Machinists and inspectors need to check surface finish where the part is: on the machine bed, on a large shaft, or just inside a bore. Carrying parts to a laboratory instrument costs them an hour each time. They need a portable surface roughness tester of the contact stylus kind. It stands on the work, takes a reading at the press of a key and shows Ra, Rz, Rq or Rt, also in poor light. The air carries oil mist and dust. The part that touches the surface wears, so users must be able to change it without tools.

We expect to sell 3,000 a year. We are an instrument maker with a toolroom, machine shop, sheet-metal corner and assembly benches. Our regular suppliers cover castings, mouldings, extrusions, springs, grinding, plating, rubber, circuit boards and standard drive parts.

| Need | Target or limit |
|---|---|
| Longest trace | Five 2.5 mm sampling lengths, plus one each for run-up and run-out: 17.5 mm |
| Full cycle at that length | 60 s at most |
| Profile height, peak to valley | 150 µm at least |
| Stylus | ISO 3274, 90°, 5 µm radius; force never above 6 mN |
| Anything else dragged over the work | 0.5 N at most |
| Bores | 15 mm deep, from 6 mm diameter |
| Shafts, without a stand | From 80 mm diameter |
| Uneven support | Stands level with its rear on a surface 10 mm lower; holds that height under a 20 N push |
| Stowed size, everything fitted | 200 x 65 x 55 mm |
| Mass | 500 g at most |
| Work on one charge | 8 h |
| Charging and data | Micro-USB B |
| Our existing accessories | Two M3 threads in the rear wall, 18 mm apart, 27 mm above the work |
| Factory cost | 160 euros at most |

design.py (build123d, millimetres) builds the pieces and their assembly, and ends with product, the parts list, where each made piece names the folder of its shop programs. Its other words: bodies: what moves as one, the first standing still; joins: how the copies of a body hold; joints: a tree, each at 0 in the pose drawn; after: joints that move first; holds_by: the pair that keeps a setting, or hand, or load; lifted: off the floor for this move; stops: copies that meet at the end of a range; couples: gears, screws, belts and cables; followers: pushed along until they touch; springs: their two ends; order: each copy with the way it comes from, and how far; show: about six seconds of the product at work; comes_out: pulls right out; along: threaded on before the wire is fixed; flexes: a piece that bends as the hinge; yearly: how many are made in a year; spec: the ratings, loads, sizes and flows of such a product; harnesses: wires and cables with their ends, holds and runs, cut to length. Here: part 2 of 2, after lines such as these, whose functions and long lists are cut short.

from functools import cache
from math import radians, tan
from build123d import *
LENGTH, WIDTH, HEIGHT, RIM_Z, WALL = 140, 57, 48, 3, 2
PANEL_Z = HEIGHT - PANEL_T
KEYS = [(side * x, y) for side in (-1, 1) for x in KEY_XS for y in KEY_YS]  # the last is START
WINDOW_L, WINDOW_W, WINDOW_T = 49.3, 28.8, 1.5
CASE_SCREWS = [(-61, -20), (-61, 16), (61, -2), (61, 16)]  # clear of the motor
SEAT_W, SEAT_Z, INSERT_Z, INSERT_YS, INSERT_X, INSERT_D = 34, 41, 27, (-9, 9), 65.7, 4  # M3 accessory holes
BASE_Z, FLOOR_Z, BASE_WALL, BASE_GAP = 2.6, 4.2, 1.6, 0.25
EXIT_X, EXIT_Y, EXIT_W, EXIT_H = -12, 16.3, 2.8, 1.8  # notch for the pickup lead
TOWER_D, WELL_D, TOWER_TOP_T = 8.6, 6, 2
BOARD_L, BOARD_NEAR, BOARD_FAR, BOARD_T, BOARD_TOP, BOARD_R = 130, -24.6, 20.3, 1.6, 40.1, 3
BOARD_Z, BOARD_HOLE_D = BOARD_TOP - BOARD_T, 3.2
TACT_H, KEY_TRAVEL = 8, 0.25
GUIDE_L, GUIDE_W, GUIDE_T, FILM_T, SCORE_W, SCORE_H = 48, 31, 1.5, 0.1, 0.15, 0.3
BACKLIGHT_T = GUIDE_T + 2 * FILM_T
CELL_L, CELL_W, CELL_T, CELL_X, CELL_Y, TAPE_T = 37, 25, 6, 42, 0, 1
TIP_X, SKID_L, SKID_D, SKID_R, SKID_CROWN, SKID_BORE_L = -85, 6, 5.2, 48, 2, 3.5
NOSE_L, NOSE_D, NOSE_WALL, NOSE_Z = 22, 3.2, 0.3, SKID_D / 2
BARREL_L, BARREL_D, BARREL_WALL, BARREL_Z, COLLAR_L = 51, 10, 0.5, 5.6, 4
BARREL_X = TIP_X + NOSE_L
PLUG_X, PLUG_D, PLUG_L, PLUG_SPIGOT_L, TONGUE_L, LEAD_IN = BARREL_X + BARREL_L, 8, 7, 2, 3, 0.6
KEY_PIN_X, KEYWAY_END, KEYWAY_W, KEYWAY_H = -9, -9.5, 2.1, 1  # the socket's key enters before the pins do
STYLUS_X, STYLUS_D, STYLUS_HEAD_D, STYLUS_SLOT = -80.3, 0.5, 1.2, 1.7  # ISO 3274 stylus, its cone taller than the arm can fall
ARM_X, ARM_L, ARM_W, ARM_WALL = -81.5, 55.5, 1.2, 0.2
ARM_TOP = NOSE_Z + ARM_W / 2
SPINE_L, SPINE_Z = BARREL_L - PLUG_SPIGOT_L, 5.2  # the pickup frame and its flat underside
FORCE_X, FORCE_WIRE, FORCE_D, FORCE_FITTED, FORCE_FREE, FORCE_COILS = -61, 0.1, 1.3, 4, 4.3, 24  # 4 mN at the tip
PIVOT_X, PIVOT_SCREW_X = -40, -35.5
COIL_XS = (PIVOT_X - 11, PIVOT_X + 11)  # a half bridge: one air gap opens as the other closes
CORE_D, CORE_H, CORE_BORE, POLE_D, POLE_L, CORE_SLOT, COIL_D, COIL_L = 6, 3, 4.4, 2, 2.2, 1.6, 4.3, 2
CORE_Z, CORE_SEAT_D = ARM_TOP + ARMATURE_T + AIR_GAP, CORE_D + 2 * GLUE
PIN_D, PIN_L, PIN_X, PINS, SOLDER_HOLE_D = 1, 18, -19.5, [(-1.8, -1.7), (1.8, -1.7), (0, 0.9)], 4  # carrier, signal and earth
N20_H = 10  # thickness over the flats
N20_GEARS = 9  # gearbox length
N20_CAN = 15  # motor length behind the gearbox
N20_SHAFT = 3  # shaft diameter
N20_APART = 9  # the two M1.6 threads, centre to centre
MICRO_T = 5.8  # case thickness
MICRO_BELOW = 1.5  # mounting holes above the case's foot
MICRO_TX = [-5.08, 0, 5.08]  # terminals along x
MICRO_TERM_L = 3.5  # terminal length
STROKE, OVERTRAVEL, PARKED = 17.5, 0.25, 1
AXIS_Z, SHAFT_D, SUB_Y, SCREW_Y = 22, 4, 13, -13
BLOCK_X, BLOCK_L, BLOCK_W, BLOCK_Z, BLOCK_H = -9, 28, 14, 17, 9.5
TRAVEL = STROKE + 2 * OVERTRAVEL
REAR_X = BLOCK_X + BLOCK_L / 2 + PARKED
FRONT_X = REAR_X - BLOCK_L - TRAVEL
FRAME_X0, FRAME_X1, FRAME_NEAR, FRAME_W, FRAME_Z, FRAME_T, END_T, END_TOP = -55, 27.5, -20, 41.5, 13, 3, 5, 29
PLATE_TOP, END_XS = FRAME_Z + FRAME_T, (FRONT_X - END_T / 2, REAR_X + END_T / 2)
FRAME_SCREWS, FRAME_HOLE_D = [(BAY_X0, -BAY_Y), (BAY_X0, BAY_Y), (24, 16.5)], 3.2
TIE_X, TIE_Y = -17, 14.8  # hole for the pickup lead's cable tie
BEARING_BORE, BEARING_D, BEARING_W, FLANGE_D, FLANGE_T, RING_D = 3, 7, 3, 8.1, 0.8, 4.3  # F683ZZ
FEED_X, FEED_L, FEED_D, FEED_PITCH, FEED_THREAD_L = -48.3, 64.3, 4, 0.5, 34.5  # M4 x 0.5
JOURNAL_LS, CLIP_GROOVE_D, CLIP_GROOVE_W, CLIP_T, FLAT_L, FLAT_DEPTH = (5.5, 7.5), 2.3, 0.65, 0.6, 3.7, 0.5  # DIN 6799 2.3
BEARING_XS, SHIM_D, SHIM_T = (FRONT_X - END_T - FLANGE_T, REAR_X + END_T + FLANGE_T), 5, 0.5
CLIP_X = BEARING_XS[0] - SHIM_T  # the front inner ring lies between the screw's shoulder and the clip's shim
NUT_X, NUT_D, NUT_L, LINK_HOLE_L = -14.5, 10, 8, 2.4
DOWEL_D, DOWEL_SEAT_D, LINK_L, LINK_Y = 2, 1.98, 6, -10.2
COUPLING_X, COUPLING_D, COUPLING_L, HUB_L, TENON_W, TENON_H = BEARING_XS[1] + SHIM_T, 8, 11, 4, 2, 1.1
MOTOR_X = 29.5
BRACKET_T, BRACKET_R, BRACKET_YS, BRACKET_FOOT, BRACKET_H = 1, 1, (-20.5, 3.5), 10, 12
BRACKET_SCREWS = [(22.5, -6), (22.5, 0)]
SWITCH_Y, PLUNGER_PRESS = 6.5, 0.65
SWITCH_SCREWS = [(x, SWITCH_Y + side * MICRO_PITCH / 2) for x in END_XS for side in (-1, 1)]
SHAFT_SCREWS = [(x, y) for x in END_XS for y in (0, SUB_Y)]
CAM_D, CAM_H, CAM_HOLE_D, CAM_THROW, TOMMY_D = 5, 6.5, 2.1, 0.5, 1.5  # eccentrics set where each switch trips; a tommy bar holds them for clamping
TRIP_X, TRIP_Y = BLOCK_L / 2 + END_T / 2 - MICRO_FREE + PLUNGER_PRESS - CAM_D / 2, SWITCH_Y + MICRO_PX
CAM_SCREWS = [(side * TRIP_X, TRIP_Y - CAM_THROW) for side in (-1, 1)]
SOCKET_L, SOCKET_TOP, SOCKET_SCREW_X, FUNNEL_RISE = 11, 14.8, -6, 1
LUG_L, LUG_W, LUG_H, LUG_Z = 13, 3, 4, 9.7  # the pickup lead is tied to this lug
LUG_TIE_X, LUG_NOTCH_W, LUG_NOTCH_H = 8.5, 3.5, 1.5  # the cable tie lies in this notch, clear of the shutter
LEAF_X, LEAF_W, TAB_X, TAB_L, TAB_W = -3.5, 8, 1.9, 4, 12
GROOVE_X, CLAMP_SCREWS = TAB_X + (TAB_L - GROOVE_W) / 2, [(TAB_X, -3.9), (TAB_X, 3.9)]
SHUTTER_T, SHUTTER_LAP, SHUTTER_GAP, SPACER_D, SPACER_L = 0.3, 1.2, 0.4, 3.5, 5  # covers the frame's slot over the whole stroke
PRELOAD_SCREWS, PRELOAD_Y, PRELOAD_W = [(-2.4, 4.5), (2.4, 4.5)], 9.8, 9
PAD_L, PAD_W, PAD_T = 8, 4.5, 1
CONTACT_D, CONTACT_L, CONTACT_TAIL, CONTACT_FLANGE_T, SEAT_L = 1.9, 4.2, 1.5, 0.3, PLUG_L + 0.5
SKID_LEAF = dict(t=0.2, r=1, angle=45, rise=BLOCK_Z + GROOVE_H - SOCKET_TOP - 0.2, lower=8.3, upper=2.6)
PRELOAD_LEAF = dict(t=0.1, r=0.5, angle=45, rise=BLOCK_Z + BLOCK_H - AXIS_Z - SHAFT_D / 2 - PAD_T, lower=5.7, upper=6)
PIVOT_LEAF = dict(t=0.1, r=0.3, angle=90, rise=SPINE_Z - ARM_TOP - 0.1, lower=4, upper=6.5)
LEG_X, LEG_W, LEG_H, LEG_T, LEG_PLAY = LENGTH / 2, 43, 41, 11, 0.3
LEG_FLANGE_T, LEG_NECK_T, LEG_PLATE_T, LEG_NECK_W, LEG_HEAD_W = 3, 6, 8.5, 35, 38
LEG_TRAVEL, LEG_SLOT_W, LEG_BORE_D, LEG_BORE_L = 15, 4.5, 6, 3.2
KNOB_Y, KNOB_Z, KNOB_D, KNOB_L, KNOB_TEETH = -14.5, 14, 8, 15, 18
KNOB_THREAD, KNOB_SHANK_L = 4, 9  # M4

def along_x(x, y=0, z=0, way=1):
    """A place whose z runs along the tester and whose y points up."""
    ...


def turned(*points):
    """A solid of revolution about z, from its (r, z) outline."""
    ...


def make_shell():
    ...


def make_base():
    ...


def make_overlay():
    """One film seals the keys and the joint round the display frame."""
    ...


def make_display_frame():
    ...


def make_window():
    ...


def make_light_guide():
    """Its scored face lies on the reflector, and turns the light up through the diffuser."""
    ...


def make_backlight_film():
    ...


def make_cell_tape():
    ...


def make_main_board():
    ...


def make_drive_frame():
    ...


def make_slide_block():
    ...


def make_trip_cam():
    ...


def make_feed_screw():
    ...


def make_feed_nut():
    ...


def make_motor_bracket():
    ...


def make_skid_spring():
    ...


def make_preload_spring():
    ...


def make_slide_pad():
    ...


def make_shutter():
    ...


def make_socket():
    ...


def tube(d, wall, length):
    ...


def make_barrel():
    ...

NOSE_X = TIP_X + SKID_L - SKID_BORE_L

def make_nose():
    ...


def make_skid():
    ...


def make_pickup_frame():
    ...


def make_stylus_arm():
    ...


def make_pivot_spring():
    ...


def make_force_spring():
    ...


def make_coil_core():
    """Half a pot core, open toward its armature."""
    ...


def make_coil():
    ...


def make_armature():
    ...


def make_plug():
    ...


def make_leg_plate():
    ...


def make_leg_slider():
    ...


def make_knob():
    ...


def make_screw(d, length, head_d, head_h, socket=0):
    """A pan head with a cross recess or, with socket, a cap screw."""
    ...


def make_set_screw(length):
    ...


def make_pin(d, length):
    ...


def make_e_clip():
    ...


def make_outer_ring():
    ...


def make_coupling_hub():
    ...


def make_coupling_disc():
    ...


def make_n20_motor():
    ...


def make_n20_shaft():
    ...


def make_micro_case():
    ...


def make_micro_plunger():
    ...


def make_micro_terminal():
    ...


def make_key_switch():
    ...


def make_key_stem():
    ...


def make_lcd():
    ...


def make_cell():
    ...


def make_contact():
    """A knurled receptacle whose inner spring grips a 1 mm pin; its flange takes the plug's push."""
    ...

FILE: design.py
def make_stylus():
    head, shank, shoulder = STYLUS_HEAD_D / 2, STYLUS_D / 2, ARM_TOP - ARM_W
    return turned((0, 0), (head, head), (head, shoulder), (shank, shoulder), (shank, ARM_TOP), (0, ARM_TOP))


if __name__ == "__main__":
    flip = Rot(180, 0, 0)
    film, key_switch, key_stem, end_switch = make_backlight_film(), make_key_switch(), make_key_stem(), make_micro_case()
    tapping, cap_screw = make_screw(2.9, 9.5, 5.5, 2.4), make_screw(3, 10, 5.5, 3, socket=2.5)
    m2_short, m2_long, m16 = make_screw(2, 4, 4, 1.6), make_screw(2, 10, 4, 1.6), make_screw(1.6, 2.5, 3.2, 1.3)
    set_short, set_long, insert = make_set_screw(3), make_set_screw(5), turned((1.5, -4), (2, -4), (2, 0), (1.5, 0))
    shaft, trip_cam, plug_pin = make_pin(SHAFT_D, REAR_X - FRONT_X + 2 * END_T), make_trip_cam(), make_pin(PIN_D, PIN_L)
    outer_ring, inner_ring = make_outer_ring(), tube(RING_D, (RING_D - BEARING_BORE) / 2, BEARING_W)
    plunger, terminal, contact = make_micro_plunger(), make_micro_terminal(), make_contact()
    shim, spacer, hub = tube(SHIM_D, (SHIM_D - BEARING_BORE) / 2, SHIM_T), tube(SPACER_D, SPACER_D / 2 - 1.1, SPACER_L), make_coupling_hub()
    armature, core, coil = make_armature(), make_coil_core(), make_coil()
    bearings = [along_x(x, SCREW_Y, AXIS_Z, way) for x, way in zip(BEARING_XS, (1, -1))]
    hubs = [along_x(COUPLING_X, SCREW_Y, AXIS_Z), along_x(COUPLING_X + COUPLING_L, SCREW_Y, AXIS_Z, -1) * Rot(Z=-90)]
    switches = [Pos(END_XS[0], SWITCH_Y, END_TOP + MICRO_T) * flip * Rot(Z=-90), Pos(END_XS[1], SWITCH_Y, END_TOP) * Rot(Z=90)]
    motor_place, block_top = along_x(MOTOR_X, SCREW_Y, AXIS_Z, -1), BLOCK_Z + BLOCK_H
    pad_top, shutter_z = AXIS_Z + SHAFT_D / 2 + PAD_T, SOCKET_TOP + SKID_LEAF["rise"] - SPACER_L - SHUTTER_T
    assembly = Compound(children=[
        Pos() * make_base(),  # Base-1
        Pos() * make_shell(),  # Shell-1
        Pos(Z=PANEL_Z) * make_overlay(),  # Overlay-1
        *[Pos(x, y, BOARD_TOP) * key_switch for x, y in KEYS],  # Key switch
        *[Pos(x, y, BOARD_TOP) * key_stem for x, y in KEYS],  # Key switch stem
        Pos(Z=BOARD_Z) * make_main_board(),  # Main board-1
        Pos(Z=BOARD_TOP) * film,  # Reflector-1
        Pos(Z=BOARD_TOP + FILM_T + GUIDE_T) * flip * make_light_guide(),  # Light guide-1
        Pos(Z=BOARD_TOP + FILM_T + GUIDE_T) * film,  # Diffuser-1
        Pos(Z=BOARD_TOP + BACKLIGHT_T) * make_lcd(),  # LCD-1
        Pos(Z=PANEL_Z) * make_display_frame(),  # Display frame-1
        Pos(Z=PANEL_Z - WINDOW_T) * make_window(),  # Window-1
        Pos(CELL_X, CELL_Y, FLOOR_Z) * make_cell_tape(),  # Cell tape-1
        Pos(CELL_X, CELL_Y, FLOOR_Z + TAPE_T) * make_cell(),  # Cell-1
        *[Pos(x, y, BOARD_Z - TOWER_TOP_T) * flip * tapping for x, y in CASE_SCREWS],  # Case screw
        Pos() * make_drive_frame(),  # Drive frame-1
        *[Pos(x, y, PLATE_TOP) * tapping for x, y in FRAME_SCREWS],  # Frame screw
        *[along_x(FRONT_X - END_T, y, AXIS_Z) * shaft for y in (0, SUB_Y)],  # Guide shaft
        *[Pos(x, y, END_TOP) * set_long for x, y in SHAFT_SCREWS],  # Shaft set screw
        Pos(BLOCK_X, 0, BLOCK_Z) * make_slide_block(),  # Slide block-1
        *[Pos(BLOCK_X + x, TRIP_Y, block_top) * trip_cam for x, _ in CAM_SCREWS],  # Trip cam
        *[Pos(BLOCK_X + x, y, block_top + CAM_H) * m2_long for x, y in CAM_SCREWS],  # Cam screw
        Pos(NUT_X, LINK_Y, AXIS_Z) * Rot(X=-90) * make_pin(DOWEL_D, LINK_L),  # Link pin-1
        Pos(BLOCK_X, PRELOAD_Y, pad_top) * Rot(Z=-90) * make_preload_spring(),  # Preload spring-1
        Pos(BLOCK_X, SUB_Y, pad_top - PAD_T) * make_slide_pad(),  # Slide pad-1
        *[Pos(BLOCK_X + x, y, block_top + PRELOAD_LEAF["t"]) * m2_short for x, y in PRELOAD_SCREWS],  # Preload screw
        along_x(FEED_X, SCREW_Y, AXIS_Z) * make_feed_screw(),  # Feed screw-1
        along_x(NUT_X, SCREW_Y, AXIS_Z) * make_feed_nut(),  # Feed nut-1
        *[place * outer_ring for place in bearings],  # Bearing outer ring
        *[place * inner_ring for place in bearings],  # Bearing inner ring
        along_x(CLIP_X - CLIP_T, SCREW_Y, AXIS_Z) * make_e_clip(),  # E-clip-1
        *[place * Pos(Z=-SHIM_T) * shim for place in bearings],  # Shim
        *[place * hub for place in hubs],  # Coupling hub
        hubs[0] * Pos(Z=COUPLING_L / 2) * make_coupling_disc(),  # Coupling disc-1
        *[place * Pos(0, COUPLING_D / 2, HUB_L / 2) * Rot(X=-90) * set_short for place in hubs],  # Coupling set screw, thread lock
        motor_place * make_n20_motor(),  # Motor-1
        motor_place * Rot(Z=-90) * make_n20_shaft(),  # Motor shaft-1
        Pos(MOTOR_X, 0, PLATE_TOP) * make_motor_bracket(),  # Motor bracket-1
        *[motor_place * Pos(side * N20_APART / 2, 0, BRACKET_T) * m16 for side in (-1, 1)],  # Motor screw, thread lock
        *[Pos(x, y, PLATE_TOP + BRACKET_T) * m2_short for x, y in BRACKET_SCREWS],  # Bracket screw
        *[place * end_switch for place in switches],  # End switch
        *[place * plunger for place in switches],  # End switch plunger
        *[place * Pos(X=x) * terminal for place in switches for x in MICRO_TX],  # End switch terminals
        *[Pos(x, y, END_TOP + MICRO_T) * m2_long for x, y in SWITCH_SCREWS],  # Switch screw
        Pos(LEAF_X, 0, SOCKET_TOP) * make_skid_spring(),  # Skid spring-1
        *[Pos(x, y, shutter_z + SHUTTER_T) * spacer for x, y in CLAMP_SCREWS],  # Spacer
        Pos(Z=shutter_z) * make_shutter(),  # Shutter-1
        *[Pos(x, y, shutter_z) * flip * make_screw(2, 8, 4, 1.6) for x, y in CLAMP_SCREWS],  # Clamp screw
        Pos(SOCKET_SCREW_X, 0, SOCKET_TOP + SKID_LEAF["t"]) * make_screw(2, 5, 4, 1.6),  # Socket screw-1
        Pos(KEY_PIN_X, 0, SOCKET_TOP - LINK_L) * make_pin(DOWEL_D, LINK_L),  # Key pin-1
        along_x(PLUG_X, 0, BARREL_Z) * make_socket(),  # Socket-1
        *[along_x(PLUG_X + SEAT_L, y, BARREL_Z + z) * contact for y, z in PINS],  # Socket contact
        along_x(PLUG_X, 0, BARREL_Z) * make_plug(),  # Plug-1
        *[along_x(PIN_X, y, BARREL_Z + z) * plug_pin for y, z in PINS],  # Plug pin
        along_x(BARREL_X + COLLAR_L, 0, BARREL_Z) * make_barrel(),  # Barrel-1
        along_x(BARREL_X, 0, BARREL_Z) * make_pickup_frame(),  # Pickup frame-1
        along_x(NOSE_X, 0, NOSE_Z) * make_nose(),  # Nose-1
        along_x(TIP_X, 0, NOSE_Z) * make_skid(),  # Skid-1
        along_x(ARM_X, 0, NOSE_Z) * make_stylus_arm(),  # Stylus arm-1
        Pos(STYLUS_X, 0, 0) * make_stylus(),  # Stylus-1
        Pos(PIVOT_X, 0, ARM_TOP) * make_pivot_spring(),  # Pivot spring-1
        Pos(PIVOT_SCREW_X, 0, SPINE_Z - PIVOT_LEAF["t"]) * flip * m16,  # Pivot screw-1
        Pos(FORCE_X, 0, ARM_TOP) * make_force_spring(),  # Force spring-1
        Pos(FORCE_X, 0, ARM_TOP + FORCE_FITTED + 3) * set_short,  # Force screw, thread lock-1
        *[Pos(x, 0, ARM_TOP) * armature for x in COIL_XS],  # Armature
        *[Pos(x, 0, CORE_Z) * core for x in COIL_XS],  # Coil core
        *[Pos(x, 0, CORE_Z + POLE_L - COIL_L) * coil for x in COIL_XS],  # Coil
        *[along_x(LEG_X, y, INSERT_Z) * insert for y in INSERT_YS],  # Insert
        Pos(LEG_X, 0, RIM_Z) * make_leg_plate(),  # Leg plate-1
        *[along_x(LEG_X + LEG_PLATE_T - LEG_BORE_L, y, INSERT_Z) * cap_screw for y in INSERT_YS],  # Leg screw
        Pos(LEG_X, 0, RIM_Z) * make_leg_slider(),  # Leg slider-1
        along_x(LEG_X + LEG_T, KNOB_Y, KNOB_Z) * make_knob(),  # Knob-1
    ])


def made(folder, material, finish, **more):
    return {"folder": folder, "material": material, "finish": finish, **more}


def unit(name, material, finish, grams, **more):
    return {"bought": name, "material": material, "finish": finish, "grams": grams, **more}


def copies(name, count):
    return [f"{name}-{k + 1}" for k in range(count)]


def thread(male, d, pitch, start, end):
    return {"male": male, "d": d, "pitch": pitch, "from": start, "to": end}


def put(names, way, travel):
    return {"put": names.split(", ") if isinstance(names, str) else names, "from": way, "travel": travel}


def soldered(on, out, at):
    return {"on": on, "by": "solder", "at": at, "out": out}


def lead(name, socket, end, run, wires):
    """A unit's own lead, long enough to plug in with the board lifted; wires are net, size and amps."""
    return {"name": name, "after": end["on"], "ends": {"unit": end, "plug": {"board": "Main board-1", "ref": socket}},
            "runs": [["unit", *run, "plug"]], "wires": [[net, f"unit.{k}", f"plug.{k}", size, amps] for k, (net, size, amps) in enumerate(wires, 1)]}


def switch_lead(name, socket, k, way, run, colour):
    """Wires on an end switch's outer tabs: common and normally closed."""
    x = END_XS[k] + way[0] * TERMINAL_OUT
    tabs = {end: soldered(SWITCH_TABS[k][n], way, [x, SWITCH_Y + MICRO_TX[n], TERMINAL_Z]) for end, n in (("common", 0), ("closed", 2))}
    plug = {"board": "Main board-1", "ref": socket, "keyed": "by length: when the two are swapped, one does not reach"}
    return {"name": f"{name} switch lead", "after": "Switch screw-4", "ends": {**tabs, "plug": plug}, "runs": [[end, *run, "plug"] for end in tabs],
            "wires": [[name.upper(), "closed.1", "plug.1", f"AWG30 {colour}", 0.001], ["GND", "common.1", "plug.2", "AWG30 black", 0.001]]}


def coil_tails(k, ends, runs, **dabs):
    """A winding's own enamelled ends, dabbed to the pickup frame's underside"""
    coil = {"on": f"Coil-{k}", "by": "lead", "at": [COIL_XS[k - 1] + COIL_D / 2, 0, TAIL_Z], "out": REAR, "row": FAR, "pitch": 0.6}
    holds = {name: {"by": "glue", "on": "Pickup frame-1", "at": [*at, TAIL_Z], "along": REAR} for name, at in dabs.items()}
    return {"name": f"Coil tails {k}", "after": "@plug", "ends": {"coil": coil, **ends}, "holds": holds, "runs": runs,
            "wires": [[net, f"coil.{n}", f"{net}.1", "AWG40 red", 0.001] for n, net in enumerate(ends, 1)]}


def pin_end(k, aside=0, out=(-1, 0, 0)):
    y, z = PINS[k - 1]
    return soldered(f"Plug pin-{k}", out, [PIN_X, y + aside, BARREL_Z + z])


ABOVE, BELOW, FRONT, REAR, NEAR, FAR = [0, 0, 1], [0, 0, -1], [-1, 0, 0], [1, 0, 0], [0, -1, 0], [0, 1, 0]
KEY_JOINTS = ["menu", "cutoff", "power", "parameter", "save", "range", "read", "start"]
MOTOR, TACT = "micro metal gear motor N20, 3 V, 200 rpm, with Hall encoder", "tactile switch 6 x 6 x 8, surface mount, 1 N"
MICROSWITCH, BEARING = "subminiature microswitch 12.8 x 6.5 x 5.8, gold contacts, 0.1 A 30 V, PCB", "flanged ball bearing F683ZZ, 3 x 7 x 3"
OLDHAM = "Oldham coupling 8 x 11, bores 3, for 0.5 offset"
FEED = [PARKED - TRAVEL, PARKED]
PER_DEGREE = FEED_PITCH / 360
SKID_SWING, STYLUS_SWING = [-1.15, 1.3], [-0.75, 0.75]
TAIL_X, TAIL_Z = PLUG_X + SEAT_L + CONTACT_L + CONTACT_TAIL, SPINE_Z - 0.45
BRIDGE = [("DRIVE", "red"), ("TAP", "white"), ("GND", "black")]
SWITCH_TABS = [copies("End switch terminals", 6)[k : k + 3] for k in (0, 3)]
TERMINAL_Z, TERMINAL_OUT = END_TOP + MICRO_T / 2, MICRO_BELOW + MICRO_TERM_L

product = {
    "name": "Portable surface roughness tester",
    "yearly": 3000,
    "pieces": {
        "Base": made("base", "zinc", "#26272a paint"),
        "Shell": made("shell", "ABS", "#3a3c42 plastic"),
        "Overlay": made("overlay", "PC", "#85878b plastic", flexible=True),
        "Display frame": made("display_frame", "ABS", "white plastic"),
        "Window": made("window", "PC", "clear"),
        "Light guide": made("light_guide", "acrylic", "clear"),
        "Reflector": made("backlight_film", "polyester film", "white plastic"),
        "Diffuser": made("backlight_film", "polyester film", "frosted clear"),
        "Main board": made("main_board", "FR4", "green"),
        "Cell tape": made("cell_tape", "foam", "white foam"),
        "Drive frame": made("drive_frame", "aluminium 6063-T6", "aluminium"),
        "Slide block": made("slide_block", "brass C360", "brass"),
        "Trip cam": made("trip_cam", "brass C360", "brass"),
        "Preload spring": made("preload_spring", "phosphor bronze", "bronze", flexible=True),
        "Slide pad": made("slide_pad", "PTFE slideway liner", "white plastic"),
        "Feed screw": made("feed_screw", "stainless steel 303", "stainless steel", threads=[thread(True, FEED_D, FEED_PITCH, [0, 0, JOURNAL_LS[0]], [0, 0, JOURNAL_LS[0] + FEED_THREAD_L])]),
        "Feed nut": made("feed_nut", "brass C360", "brass", threads=[thread(False, FEED_D, FEED_PITCH, [0, 0, -NUT_L / 2], [0, 0, NUT_L / 2])]),
        "Motor bracket": made("motor_bracket", "stainless steel 304", "stainless steel"),
        "Skid spring": made("skid_spring", "stainless spring steel 301", "stainless steel", flexible=True),
        "Shutter": made("shutter", "stainless spring steel 301", "stainless steel"),
        "Socket": made("socket", "phenolic laminate", "brown plastic"),
        "Plug": made("plug", "phenolic laminate", "brown plastic"),
        "Barrel": made("barrel", "stainless steel 304", "stainless steel"),
        "Pickup frame": made("pickup_frame", "brass C360", "nickel"),
        "Nose": made("nose", "stainless steel 304", "chrome"),
        "Skid": made("skid", "stainless steel 440C", "chrome"),
        "Stylus arm": made("stylus_arm", "aluminium 6061-T6", "aluminium"),
        "Pivot spring": made("pivot_spring", "phosphor bronze", "bronze", flexible=True),
        "Force spring": made("force_spring", "stainless steel 304", "stainless steel"),
        "Armature": made("armature", "ceramic ferrite MnZn", "dark grey ceramic"),
        "Coil core": made("coil_core", "ceramic ferrite MnZn", "dark grey ceramic"),
        "Coil": made("coil", "copper winding", "copper"),
        "Leg plate": made("leg_plate", "aluminium 6063-T6", "#3a3c42 anodised"),
        "Leg slider": made("leg_slider", "aluminium 6063-T6", "#3a3c42 anodised"),
        "Knob": made("knob", "brass C360", "nickel", threads=[thread(True, KNOB_THREAD, 0.7, [0, 0, -KNOB_SHANK_L], [0, 0, -1.5])]),
        "LCD": unit("segment LCD glass 52 x 33, 4 commons x 20 segments, 3.3 V, 24 pins at 2.54", "glass", "#4585d6 plastic", 12),
        "Cell": unit("rechargeable lithium-polymer pouch cell 602535, 3.7 V, 0.5 Ah, with protection board and 10k thermistor", "cell in aluminium foil", "aluminium", 10),
        "Key switch": unit(TACT, "pa6", "black plastic", 0.25),
        "Key switch stem": unit(TACT, "pom", "grey plastic", 0.05),
        "Motor": unit(MOTOR, "steel", "zinc steel", 10.5, threads=[thread(False, 1.6, 0.35, [x, 0, 0], [x, 0, -1.5]) for x in (-N20_APART / 2, N20_APART / 2)]),
        "Motor shaft": unit(MOTOR, "steel", "steel", 1.5),
        "Coupling hub": unit(OLDHAM, "aluminium", "aluminium", 0.5, threads=[thread(False, 2, 0.4, [0, COUPLING_D / 2, HUB_L / 2], [0, N20_SHAFT / 2, HUB_L / 2])]),
        "Coupling disc": unit(OLDHAM, "pom", "black plastic", 0.15),
        "End switch": unit(MICROSWITCH, "pbt", "black plastic", 0.45),
        "End switch plunger": unit(MICROSWITCH, "pbt", "red plastic", 0.01),
        "End switch terminals": unit(MICROSWITCH, "brass", "silver-plated", 0.022),
        "Bearing outer ring": unit(BEARING, "bearing steel", "steel", 0.4),
        "Bearing inner ring": unit(BEARING, "bearing steel", "steel", 0.15),
        "Shim": unit("shim ring 3 x 5 x 0.5, steel", "steel", "steel", 0.05),
        "Spacer": unit("round brass spacer M2 x 5, bore 2.2, outside 3.5", "brass", "nickel", 0.25),
        "Guide shaft": unit("hardened and ground stainless shaft 4 h6 x 56", "hardened stainless steel", "steel", 5.5),
        "Stylus": unit("diamond stylus, 90 degrees, radius 5 um, 1.2 mm head on a 0.5 shank (ISO 3274)", "diamond on steel", "steel", 0.012),
        "Plug pin": unit("gold-plated connector pin 1 x 18", "brass", "gold", 0.12),
        "Socket contact": unit("gold-plated spring receptacle for a 1 mm pin, flanged and knurled, with solder tail", "brass", "gold", 0.08),
        "Case screw": {"bought": "TAPPING 2.9x9.5"},
        "Frame screw": {"bought": "TAPPING 2.9x9.5"},
        "Shaft set screw": {"bought": "ISO4026 M2x5"},
        "Coupling set screw, thread lock": {"bought": "ISO4026 M2x3"},
        "Force screw, thread lock": {"bought": "ISO4026 M2x3"},
        "Preload screw": {"bought": "ISO7045 M2x4"},
        "Bracket screw": {"bought": "ISO7045 M2x4"},
        "Socket screw": {"bought": "ISO7045 M2x5"},
        "Clamp screw": {"bought": "ISO7045 M2x8"},
        "Cam screw": {"bought": "ISO7045 M2x10"},
        "Switch screw": {"bought": "ISO7045 M2x10"},
        "Motor screw, thread lock": {"bought": "ISO7045 M1.6x2.5"},
        "Pivot screw": {"bought": "ISO7045 M1.6x2.5"},
        "Leg screw": {"bought": "ISO4762 M3x10"},
        "Link pin": {"bought": "ISO2338 2x6"},
        "Key pin": {"bought": "ISO2338 2x6"},
        "E-clip": {"bought": "DIN6799 2.3"},
        "Insert": {"bought": "INSERT M3x4"},
    },
    "bodies": {
        "case": ["Base-1"],
        "spindle": ["Feed screw-1", "Coupling disc-1", "Motor shaft-1", "E-clip-1",
                    *copies("Bearing inner ring", 2), *copies("Shim", 2), *copies("Coupling hub", 2), *copies("Coupling set screw, thread lock", 2)],
        "carriage": ["Slide block-1", "Feed nut-1", "Link pin-1", "Preload spring-1", "Slide pad-1", "Shutter-1",
                     *copies("Trip cam", 2), *copies("Cam screw", 2), *copies("Preload screw", 2), *copies("Spacer", 2), *copies("Clamp screw", 2)],
        "holder": ["Socket-1", "Skid spring-1", "Socket screw-1", "Key pin-1", *copies("Socket contact", 3)],
        "pickup": ["Barrel-1", "Plug-1", "Pickup frame-1", "Nose-1", "Skid-1", "Pivot spring-1", "Pivot screw-1",
                   "Force spring-1", "Force screw, thread lock-1", *copies("Coil core", 2), *copies("Coil", 2), *copies("Plug pin", 3)],
        "arm": ["Stylus arm-1", "Stylus-1", *copies("Armature", 2)],
        "leg": ["Leg slider-1"],
        "knob": ["Knob-1"],
        "outer plunger": ["End switch plunger-1"],
        "home plunger": ["End switch plunger-2"],
        **{f"{name} key": [stem] for name, stem in zip(KEY_JOINTS, copies("Key switch stem", 8))},
    },
    "joins": [
        *[[a + "-1", b + "-1", "glue"] for a, b in (
            ("Overlay", "Shell"), ("Overlay", "Display frame"), ("Window", "Display frame"), ("Display frame", "Shell"), ("Reflector", "Main board"),
            ("Light guide", "Reflector"), ("Diffuser", "Light guide"),  # along their edges only
            ("Cell tape", "Base"), ("Cell", "Cell tape"), ("Slide pad", "Preload spring"), ("Plug", "Pickup frame"), ("Plug", "Barrel"),
            ("Barrel", "Pickup frame"),  # conductive epoxy, so that the barrel screens the coils
            ("Nose", "Pickup frame"), ("Skid", "Nose"), ("Stylus", "Stylus arm"), ("Pivot spring", "Stylus arm"))],
        *[[name, "Main board-1", "solder"] for name in ("LCD-1", *copies("Key switch", 8))],
        *[[name, host + "-1", how] for part, count, host, how in (
            ("Bearing outer ring", 2, "Drive frame", "press"), ("Bearing inner ring", 2, "Feed screw", "glue"), ("Socket contact", 3, "Socket", "press"),
            ("Plug pin", 3, "Plug", "glue"), ("Armature", 2, "Stylus arm", "glue"), ("Coil core", 2, "Pickup frame", "glue"),
            ("Insert", 2, "Shell", "press"),  # knurled and melted in
        ) for name in copies(part, count)],
        *[[f"Coil-{k}", f"Coil core-{k}", "glue"] for k in (1, 2)],
        ["Plug pin-3", "Pickup frame-1", "solder"], ["Key pin-1", "Socket-1", "press"], ["Link pin-1", "Slide block-1", "press"], ["E-clip-1", "Feed screw-1", "snap"],
    ],
    "joints": [
        {"name": "motor", "type": "hinge", "on": "case", "moves": "spindle", "at": [0, SCREW_Y, AXIS_Z], "axis": FRONT, "range": [x / PER_DEGREE for x in FEED]},
        {"name": "traverse", "type": "slide", "on": "case", "moves": "carriage", "at": [BLOCK_X, 0, AXIS_Z], "axis": REAR, "range": FEED},
        {"name": "skid", "type": "hinge", "on": "carriage", "moves": "holder", "at": [LEAF_X + SKID_LEAF["rise"] / 2, 0, SOCKET_TOP + SKID_LEAF["rise"] / 2], "axis": [0, 1, 0],
         "range": SKID_SWING, "flexes": "Skid spring-1", "lifted": True},  # the range as parked; it grows as the pickup runs out
        {"name": "unplug", "type": "slide", "on": "holder", "moves": "pickup", "at": [PLUG_X, 0, BARREL_Z], "axis": FRONT, "range": [0, 75],
         "comes_out": True, "holds_by": ["Socket contact-1", "Plug pin-1"]},
        {"name": "stylus", "type": "hinge", "on": "pickup", "moves": "arm", "at": [PIVOT_X, 0, (ARM_TOP + SPINE_Z) / 2], "axis": [0, 1, 0],
         "range": STYLUS_SWING, "flexes": "Pivot spring-1", "lifted": True},
        {"name": "clamp", "type": "screw", "on": "case", "moves": "knob", "at": [LEG_X, KNOB_Y, KNOB_Z], "axis": REAR, "pitch": 0.7, "range": [0, 3600], "comes_out": True},
        {"name": "leg", "type": "slide", "on": "case", "moves": "leg", "at": [LEG_X + LEG_PLATE_T, 0, KNOB_Z], "axis": BELOW, "range": [0, LEG_TRAVEL],
         "after": {"clamp": 180}, "holds_by": ["Knob-1", "Leg slider-1"], "lifted": True},
        *[{"name": f"{name} switch", "type": "slide", "on": "case", "moves": f"{name} plunger", "at": [x, TRIP_Y, END_TOP + MICRO_T / 2], "axis": way, "range": [0, 0.7]}
          for name, x, way in zip(("outer", "home"), END_XS, (FRONT, REAR))],
        *[{"name": name, "type": "slide", "on": "case", "moves": f"{name} key", "at": [x, y, HEIGHT], "axis": BELOW, "range": [0, KEY_TRAVEL]} for name, (x, y) in zip(KEY_JOINTS, KEYS)],
    ],
    "couples": [{"follows": "traverse", "drive": "motor", "ratio": PER_DEGREE, "between": ["Feed nut-1", "Feed screw-1"]}],
    "followers": [{"joint": f"{name} switch", "between": [f"End switch plunger-{k}", f"Trip cam-{k}"], "toward": -1} for k, name in ((1, "outer"), (2, "home"))],
    "stops": [*[{"joint": "traverse", "at": x, "between": ["Slide block-1", "Drive frame-1"]} for x in FEED],
              {"joint": "unplug", "at": 0, "between": ["Barrel-1", "Socket-1"]},
              *[{"joint": "leg", "at": z, "between": ["Leg slider-1", "Knob-1"]} for z in (0, LEG_TRAVEL)],
              *[{"joint": "stylus", "at": angle, "between": ["Stylus arm-1", "Nose-1"]} for angle in STYLUS_SWING],
              *[{"joint": "skid", "at": angle, "between": [name, "Base-1"]} for angle, name in zip(SKID_SWING, ("Barrel-1", "Pickup frame-1"))]],
    "springs": [{"copy": "Force spring-1", "from": ["pickup", [FORCE_X, 0, ARM_TOP + FORCE_FITTED]], "to": ["arm", [FORCE_X, 0, ARM_TOP]]}],
    "harnesses": [
        lead("Cell lead", "J6", {"on": "Cell-1", "by": "lead", "at": [CELL_X, CELL_Y + CELL_L / 2, FLOOR_Z + TAPE_T + CELL_T / 2], "out": FAR, "row": REAR},
             [85, [41, 23, 13], [33, 17, 15], [34, 6, 15], [45, 6, 16], [51, 14, 26]], [("VBAT", "AWG28 red", 0.3), ("NTC", "AWG28 yellow", 0.001), ("GND", "AWG28 black", 0.3)]),
        lead("Motor lead", "J2", {"on": "Motor-1", "by": "lead", "at": [MOTOR_X + N20_GEARS + N20_CAN + 2.5, SCREW_Y, AXIS_Z + N20_H / 2], "out": ABOVE, "row": NEAR},
             [65, [52, -14, 32], [39, -16, 31], [32, -9, 31], [38, -1, 27], [47, -3, 30]],
             [("MOTOR_A", "AWG30 red", 0.2), ("MOTOR_B", "AWG30 white", 0.2), ("GND", "AWG30 black", 0.01),
              ("VENC", "AWG30 blue", 0.01), ("ENC_A", "AWG30 green", 0.001), ("ENC_B", "AWG30 yellow", 0.001)]),
        switch_lead("Outer", "J3", 0, FRONT, [62, [-59, 6, 28], [-61, 0, 18], [-61, -8, 27]], "blue"),
        switch_lead("Home", "J4", 1, REAR, [62, [26, 7, 26], [38, 10, 21], [45, 12, 29]], "green"),
        {"name": "Pickup lead", "after": "Clamp screw-2",
         "ends": {**{net: soldered(f"Socket contact-{k}", REAR, [TAIL_X, y, BARREL_Z + z]) for k, (net, _), (y, z) in zip((1, 2, 3), BRIDGE, PINS)},
                  "plug": {"board": "Main board-1", "ref": "J1"}},
         "holds": {"lug": {"tie": "Socket-1", "at": [LUG_TIE_X, 0, LUG_Z - LUG_H / 2 - 0.9], "along": REAR},
                   "tie": {"tie": "Drive frame-1", "at": [TIE_X, TIE_Y + 2.2, FRAME_Z - 0.9], "along": FRONT}},
         "runs": [*[[net, length, "lug"] for (net, _), length in zip(BRIDGE, (8, 8, 6))],
                  {"via": ["lug", 55, [18, 8, 9], [8, EXIT_Y, 11], [EXIT_X, EXIT_Y, FRAME_Z - 1], "tie", 88, [-30, 20, 10], [-46, 23, 12], [-51, 22, 26], [-42, 17, 35], "plug"], "cover": "twisted"}],
         "wires": [[net, f"{net}.1", f"plug.{k}", f"AWG32 silicone {colour}", 0.001] for k, (net, colour) in enumerate(BRIDGE, 1)]},
        coil_tails(1, {"DRIVE": pin_end(1), "TAP": pin_end(2, -0.25)}, [["coil", 10, "a", 12, "b", 8, "DRIVE"], ["b", 9.5, "TAP"]], a=(PIVOT_X, -3.6), b=(COIL_XS[1] + 1, -3.6)),
        coil_tails(2, {"GND": pin_end(3, out=(-1, 0, -1)), "TAP": pin_end(2, 0.25)}, [["coil", 7, "GND"], ["coil", 7, "TAP"]]),
    ],
    "order": [
        put("Base-1", ABOVE, 10), put("Cell tape-1", ABOVE, 40), put("Cell-1", ABOVE, 40),
        {"group": "drive", "steps": [
            put("Drive frame-1", ABOVE, 10), put("Bearing outer ring-1, Bearing inner ring-1", FRONT, 12),
            {"group": "carriage", "steps": [
                put("Slide block-1", ABOVE, 10), put(copies("Trip cam", 2), ABOVE, 10), put(copies("Cam screw", 2), ABOVE, 15), put("Link pin-1", NEAR, 10), put("Feed nut-1", NEAR, 10)]},
            put("@carriage", ABOVE, 20), put(copies("Guide shaft", 2), FRONT, 65), put(copies("Shaft set screw", 4), ABOVE, 10),
            {"group": "preload", "steps": [put("Preload spring-1", ABOVE, 10), put("Slide pad-1", BELOW, 10)]},
            put("@preload", ABOVE, 15), put(copies("Preload screw", 2), ABOVE, 15),
            put("Feed screw-1", REAR, 80), put("Shim-1", FRONT, 10), put("E-clip-1", ABOVE, 12), put("Bearing outer ring-2, Bearing inner ring-2", REAR, 20),
            put("Shim-2", REAR, 20), put("Coupling hub-1, Coupling disc-1, Coupling hub-2", REAR, 20),
            {"group": "motor", "steps": [put("Motor bracket-1", ABOVE, 10), put("Motor-1, Motor shaft-1", REAR, 15), put(copies("Motor screw, thread lock", 2), FRONT, 15)]},
            put("@motor", REAR, 15), put(copies("Bracket screw", 2), ABOVE, 20),
            *[put([name], way, 10) for name, way in zip(copies("Coupling set screw, thread lock", 2), (ABOVE, NEAR))],
            *[put([f"End switch-{k}", f"End switch plunger-{k}", *tabs], ABOVE, 10) for k, tabs in enumerate(SWITCH_TABS, 1)], put(copies("Switch screw", 4), ABOVE, 15),
            {"group": "socket", "steps": [
                put("Socket-1", ABOVE, 10), put(copies("Socket contact", 3), FRONT, 15), put("Key pin-1", ABOVE, 10),
                put("Shutter-1", ABOVE, 10), put(copies("Spacer", 2), ABOVE, 10), put("Skid spring-1", ABOVE, 10), put("Socket screw-1", ABOVE, 10)]},
            put("@socket", BELOW, 10), put(copies("Clamp screw", 2), BELOW, 20)]},
        put("@drive", ABOVE, 45), put(copies("Frame screw", 3), ABOVE, 35),
        {"group": "board", "steps": [
            put("Main board-1", ABOVE, 10), *[put(f"Key switch-{k}, Key switch stem-{k}", ABOVE, 10) for k in range(1, 9)],
            put("Reflector-1", ABOVE, 10), put("Light guide-1", ABOVE, 10), put("Diffuser-1", ABOVE, 10), put("LCD-1", ABOVE, 15)]},
        put("@board", ABOVE, 15),
        {"group": "cover", "steps": [
            put("Shell-1", ABOVE, 10), put(copies("Insert", 2), REAR, 10), put("Display frame-1", ABOVE, 10), put("Window-1", ABOVE, 10), put("Overlay-1", ABOVE, 10)]},
        put("@cover", ABOVE, 50), put(copies("Case screw", 4), BELOW, 50),
        put("Leg plate-1", REAR, 10), put(copies("Leg screw", 2), REAR, 15), put("Leg slider-1", ABOVE, 45), put("Knob-1", REAR, 12),
        {"group": "pickup", "steps": [
            put("Pickup frame-1", ABOVE, 10), put("Plug pin-3", REAR, 10), put("Nose-1", FRONT, 10), put("Pivot spring-1", BELOW, 10), put("Pivot screw-1", BELOW, 10),
            put("Stylus arm-1", REAR, 85), put("Stylus-1", BELOW, 5), put("Skid-1", FRONT, 8), put(copies("Armature", 2), ABOVE, 10),
            *[step for k in (1, 2) for step in ({"group": f"coil {k}", "steps": [put(f"Coil core-{k}", ABOVE, 5), put(f"Coil-{k}", BELOW, 5)]}, put(f"@coil {k}", ABOVE, 10))],
            {"group": "plug", "steps": [put("Plug-1", ABOVE, 5), put(copies("Plug pin", 2), REAR, 18)]},
            put("@plug", REAR, 20), put("Barrel-1", REAR, 60),  # slid over the plug once that is bonded and the tails are soldered
            put("Force spring-1", ABOVE, 10), put(["Force screw, thread lock-1"], ABOVE, 10)]},
        put("@pickup", FRONT, 75),
    ],
    "show": [
        {"move": {"start": KEY_TRAVEL}, "seconds": 0.3}, {"move": {"start": 0}, "light": True, "seconds": 0.3},
        {"move": {"motor": -16 / PER_DEGREE}, "seconds": 2, "steady": True}, {"move": {"motor": 0}, "seconds": 3.5, "steady": True},
    ],
    "spec": {"size": [181, WIDTH, HEIGHT], "grams": 420, "volts": 3.7, "watts": 0.15, "run_hours": 10,  # mean power; 0.25 W while it traverses
             "mates": [*[[name, "M3"] for name in copies("Insert", 2)], ["Main board-1", "Micro-USB B"]],
             "work": [{"drive": "motor", "by": "motor", "out": "traverse", "travel": STROKE, "newtons": 3, "rated": 15}]},
}
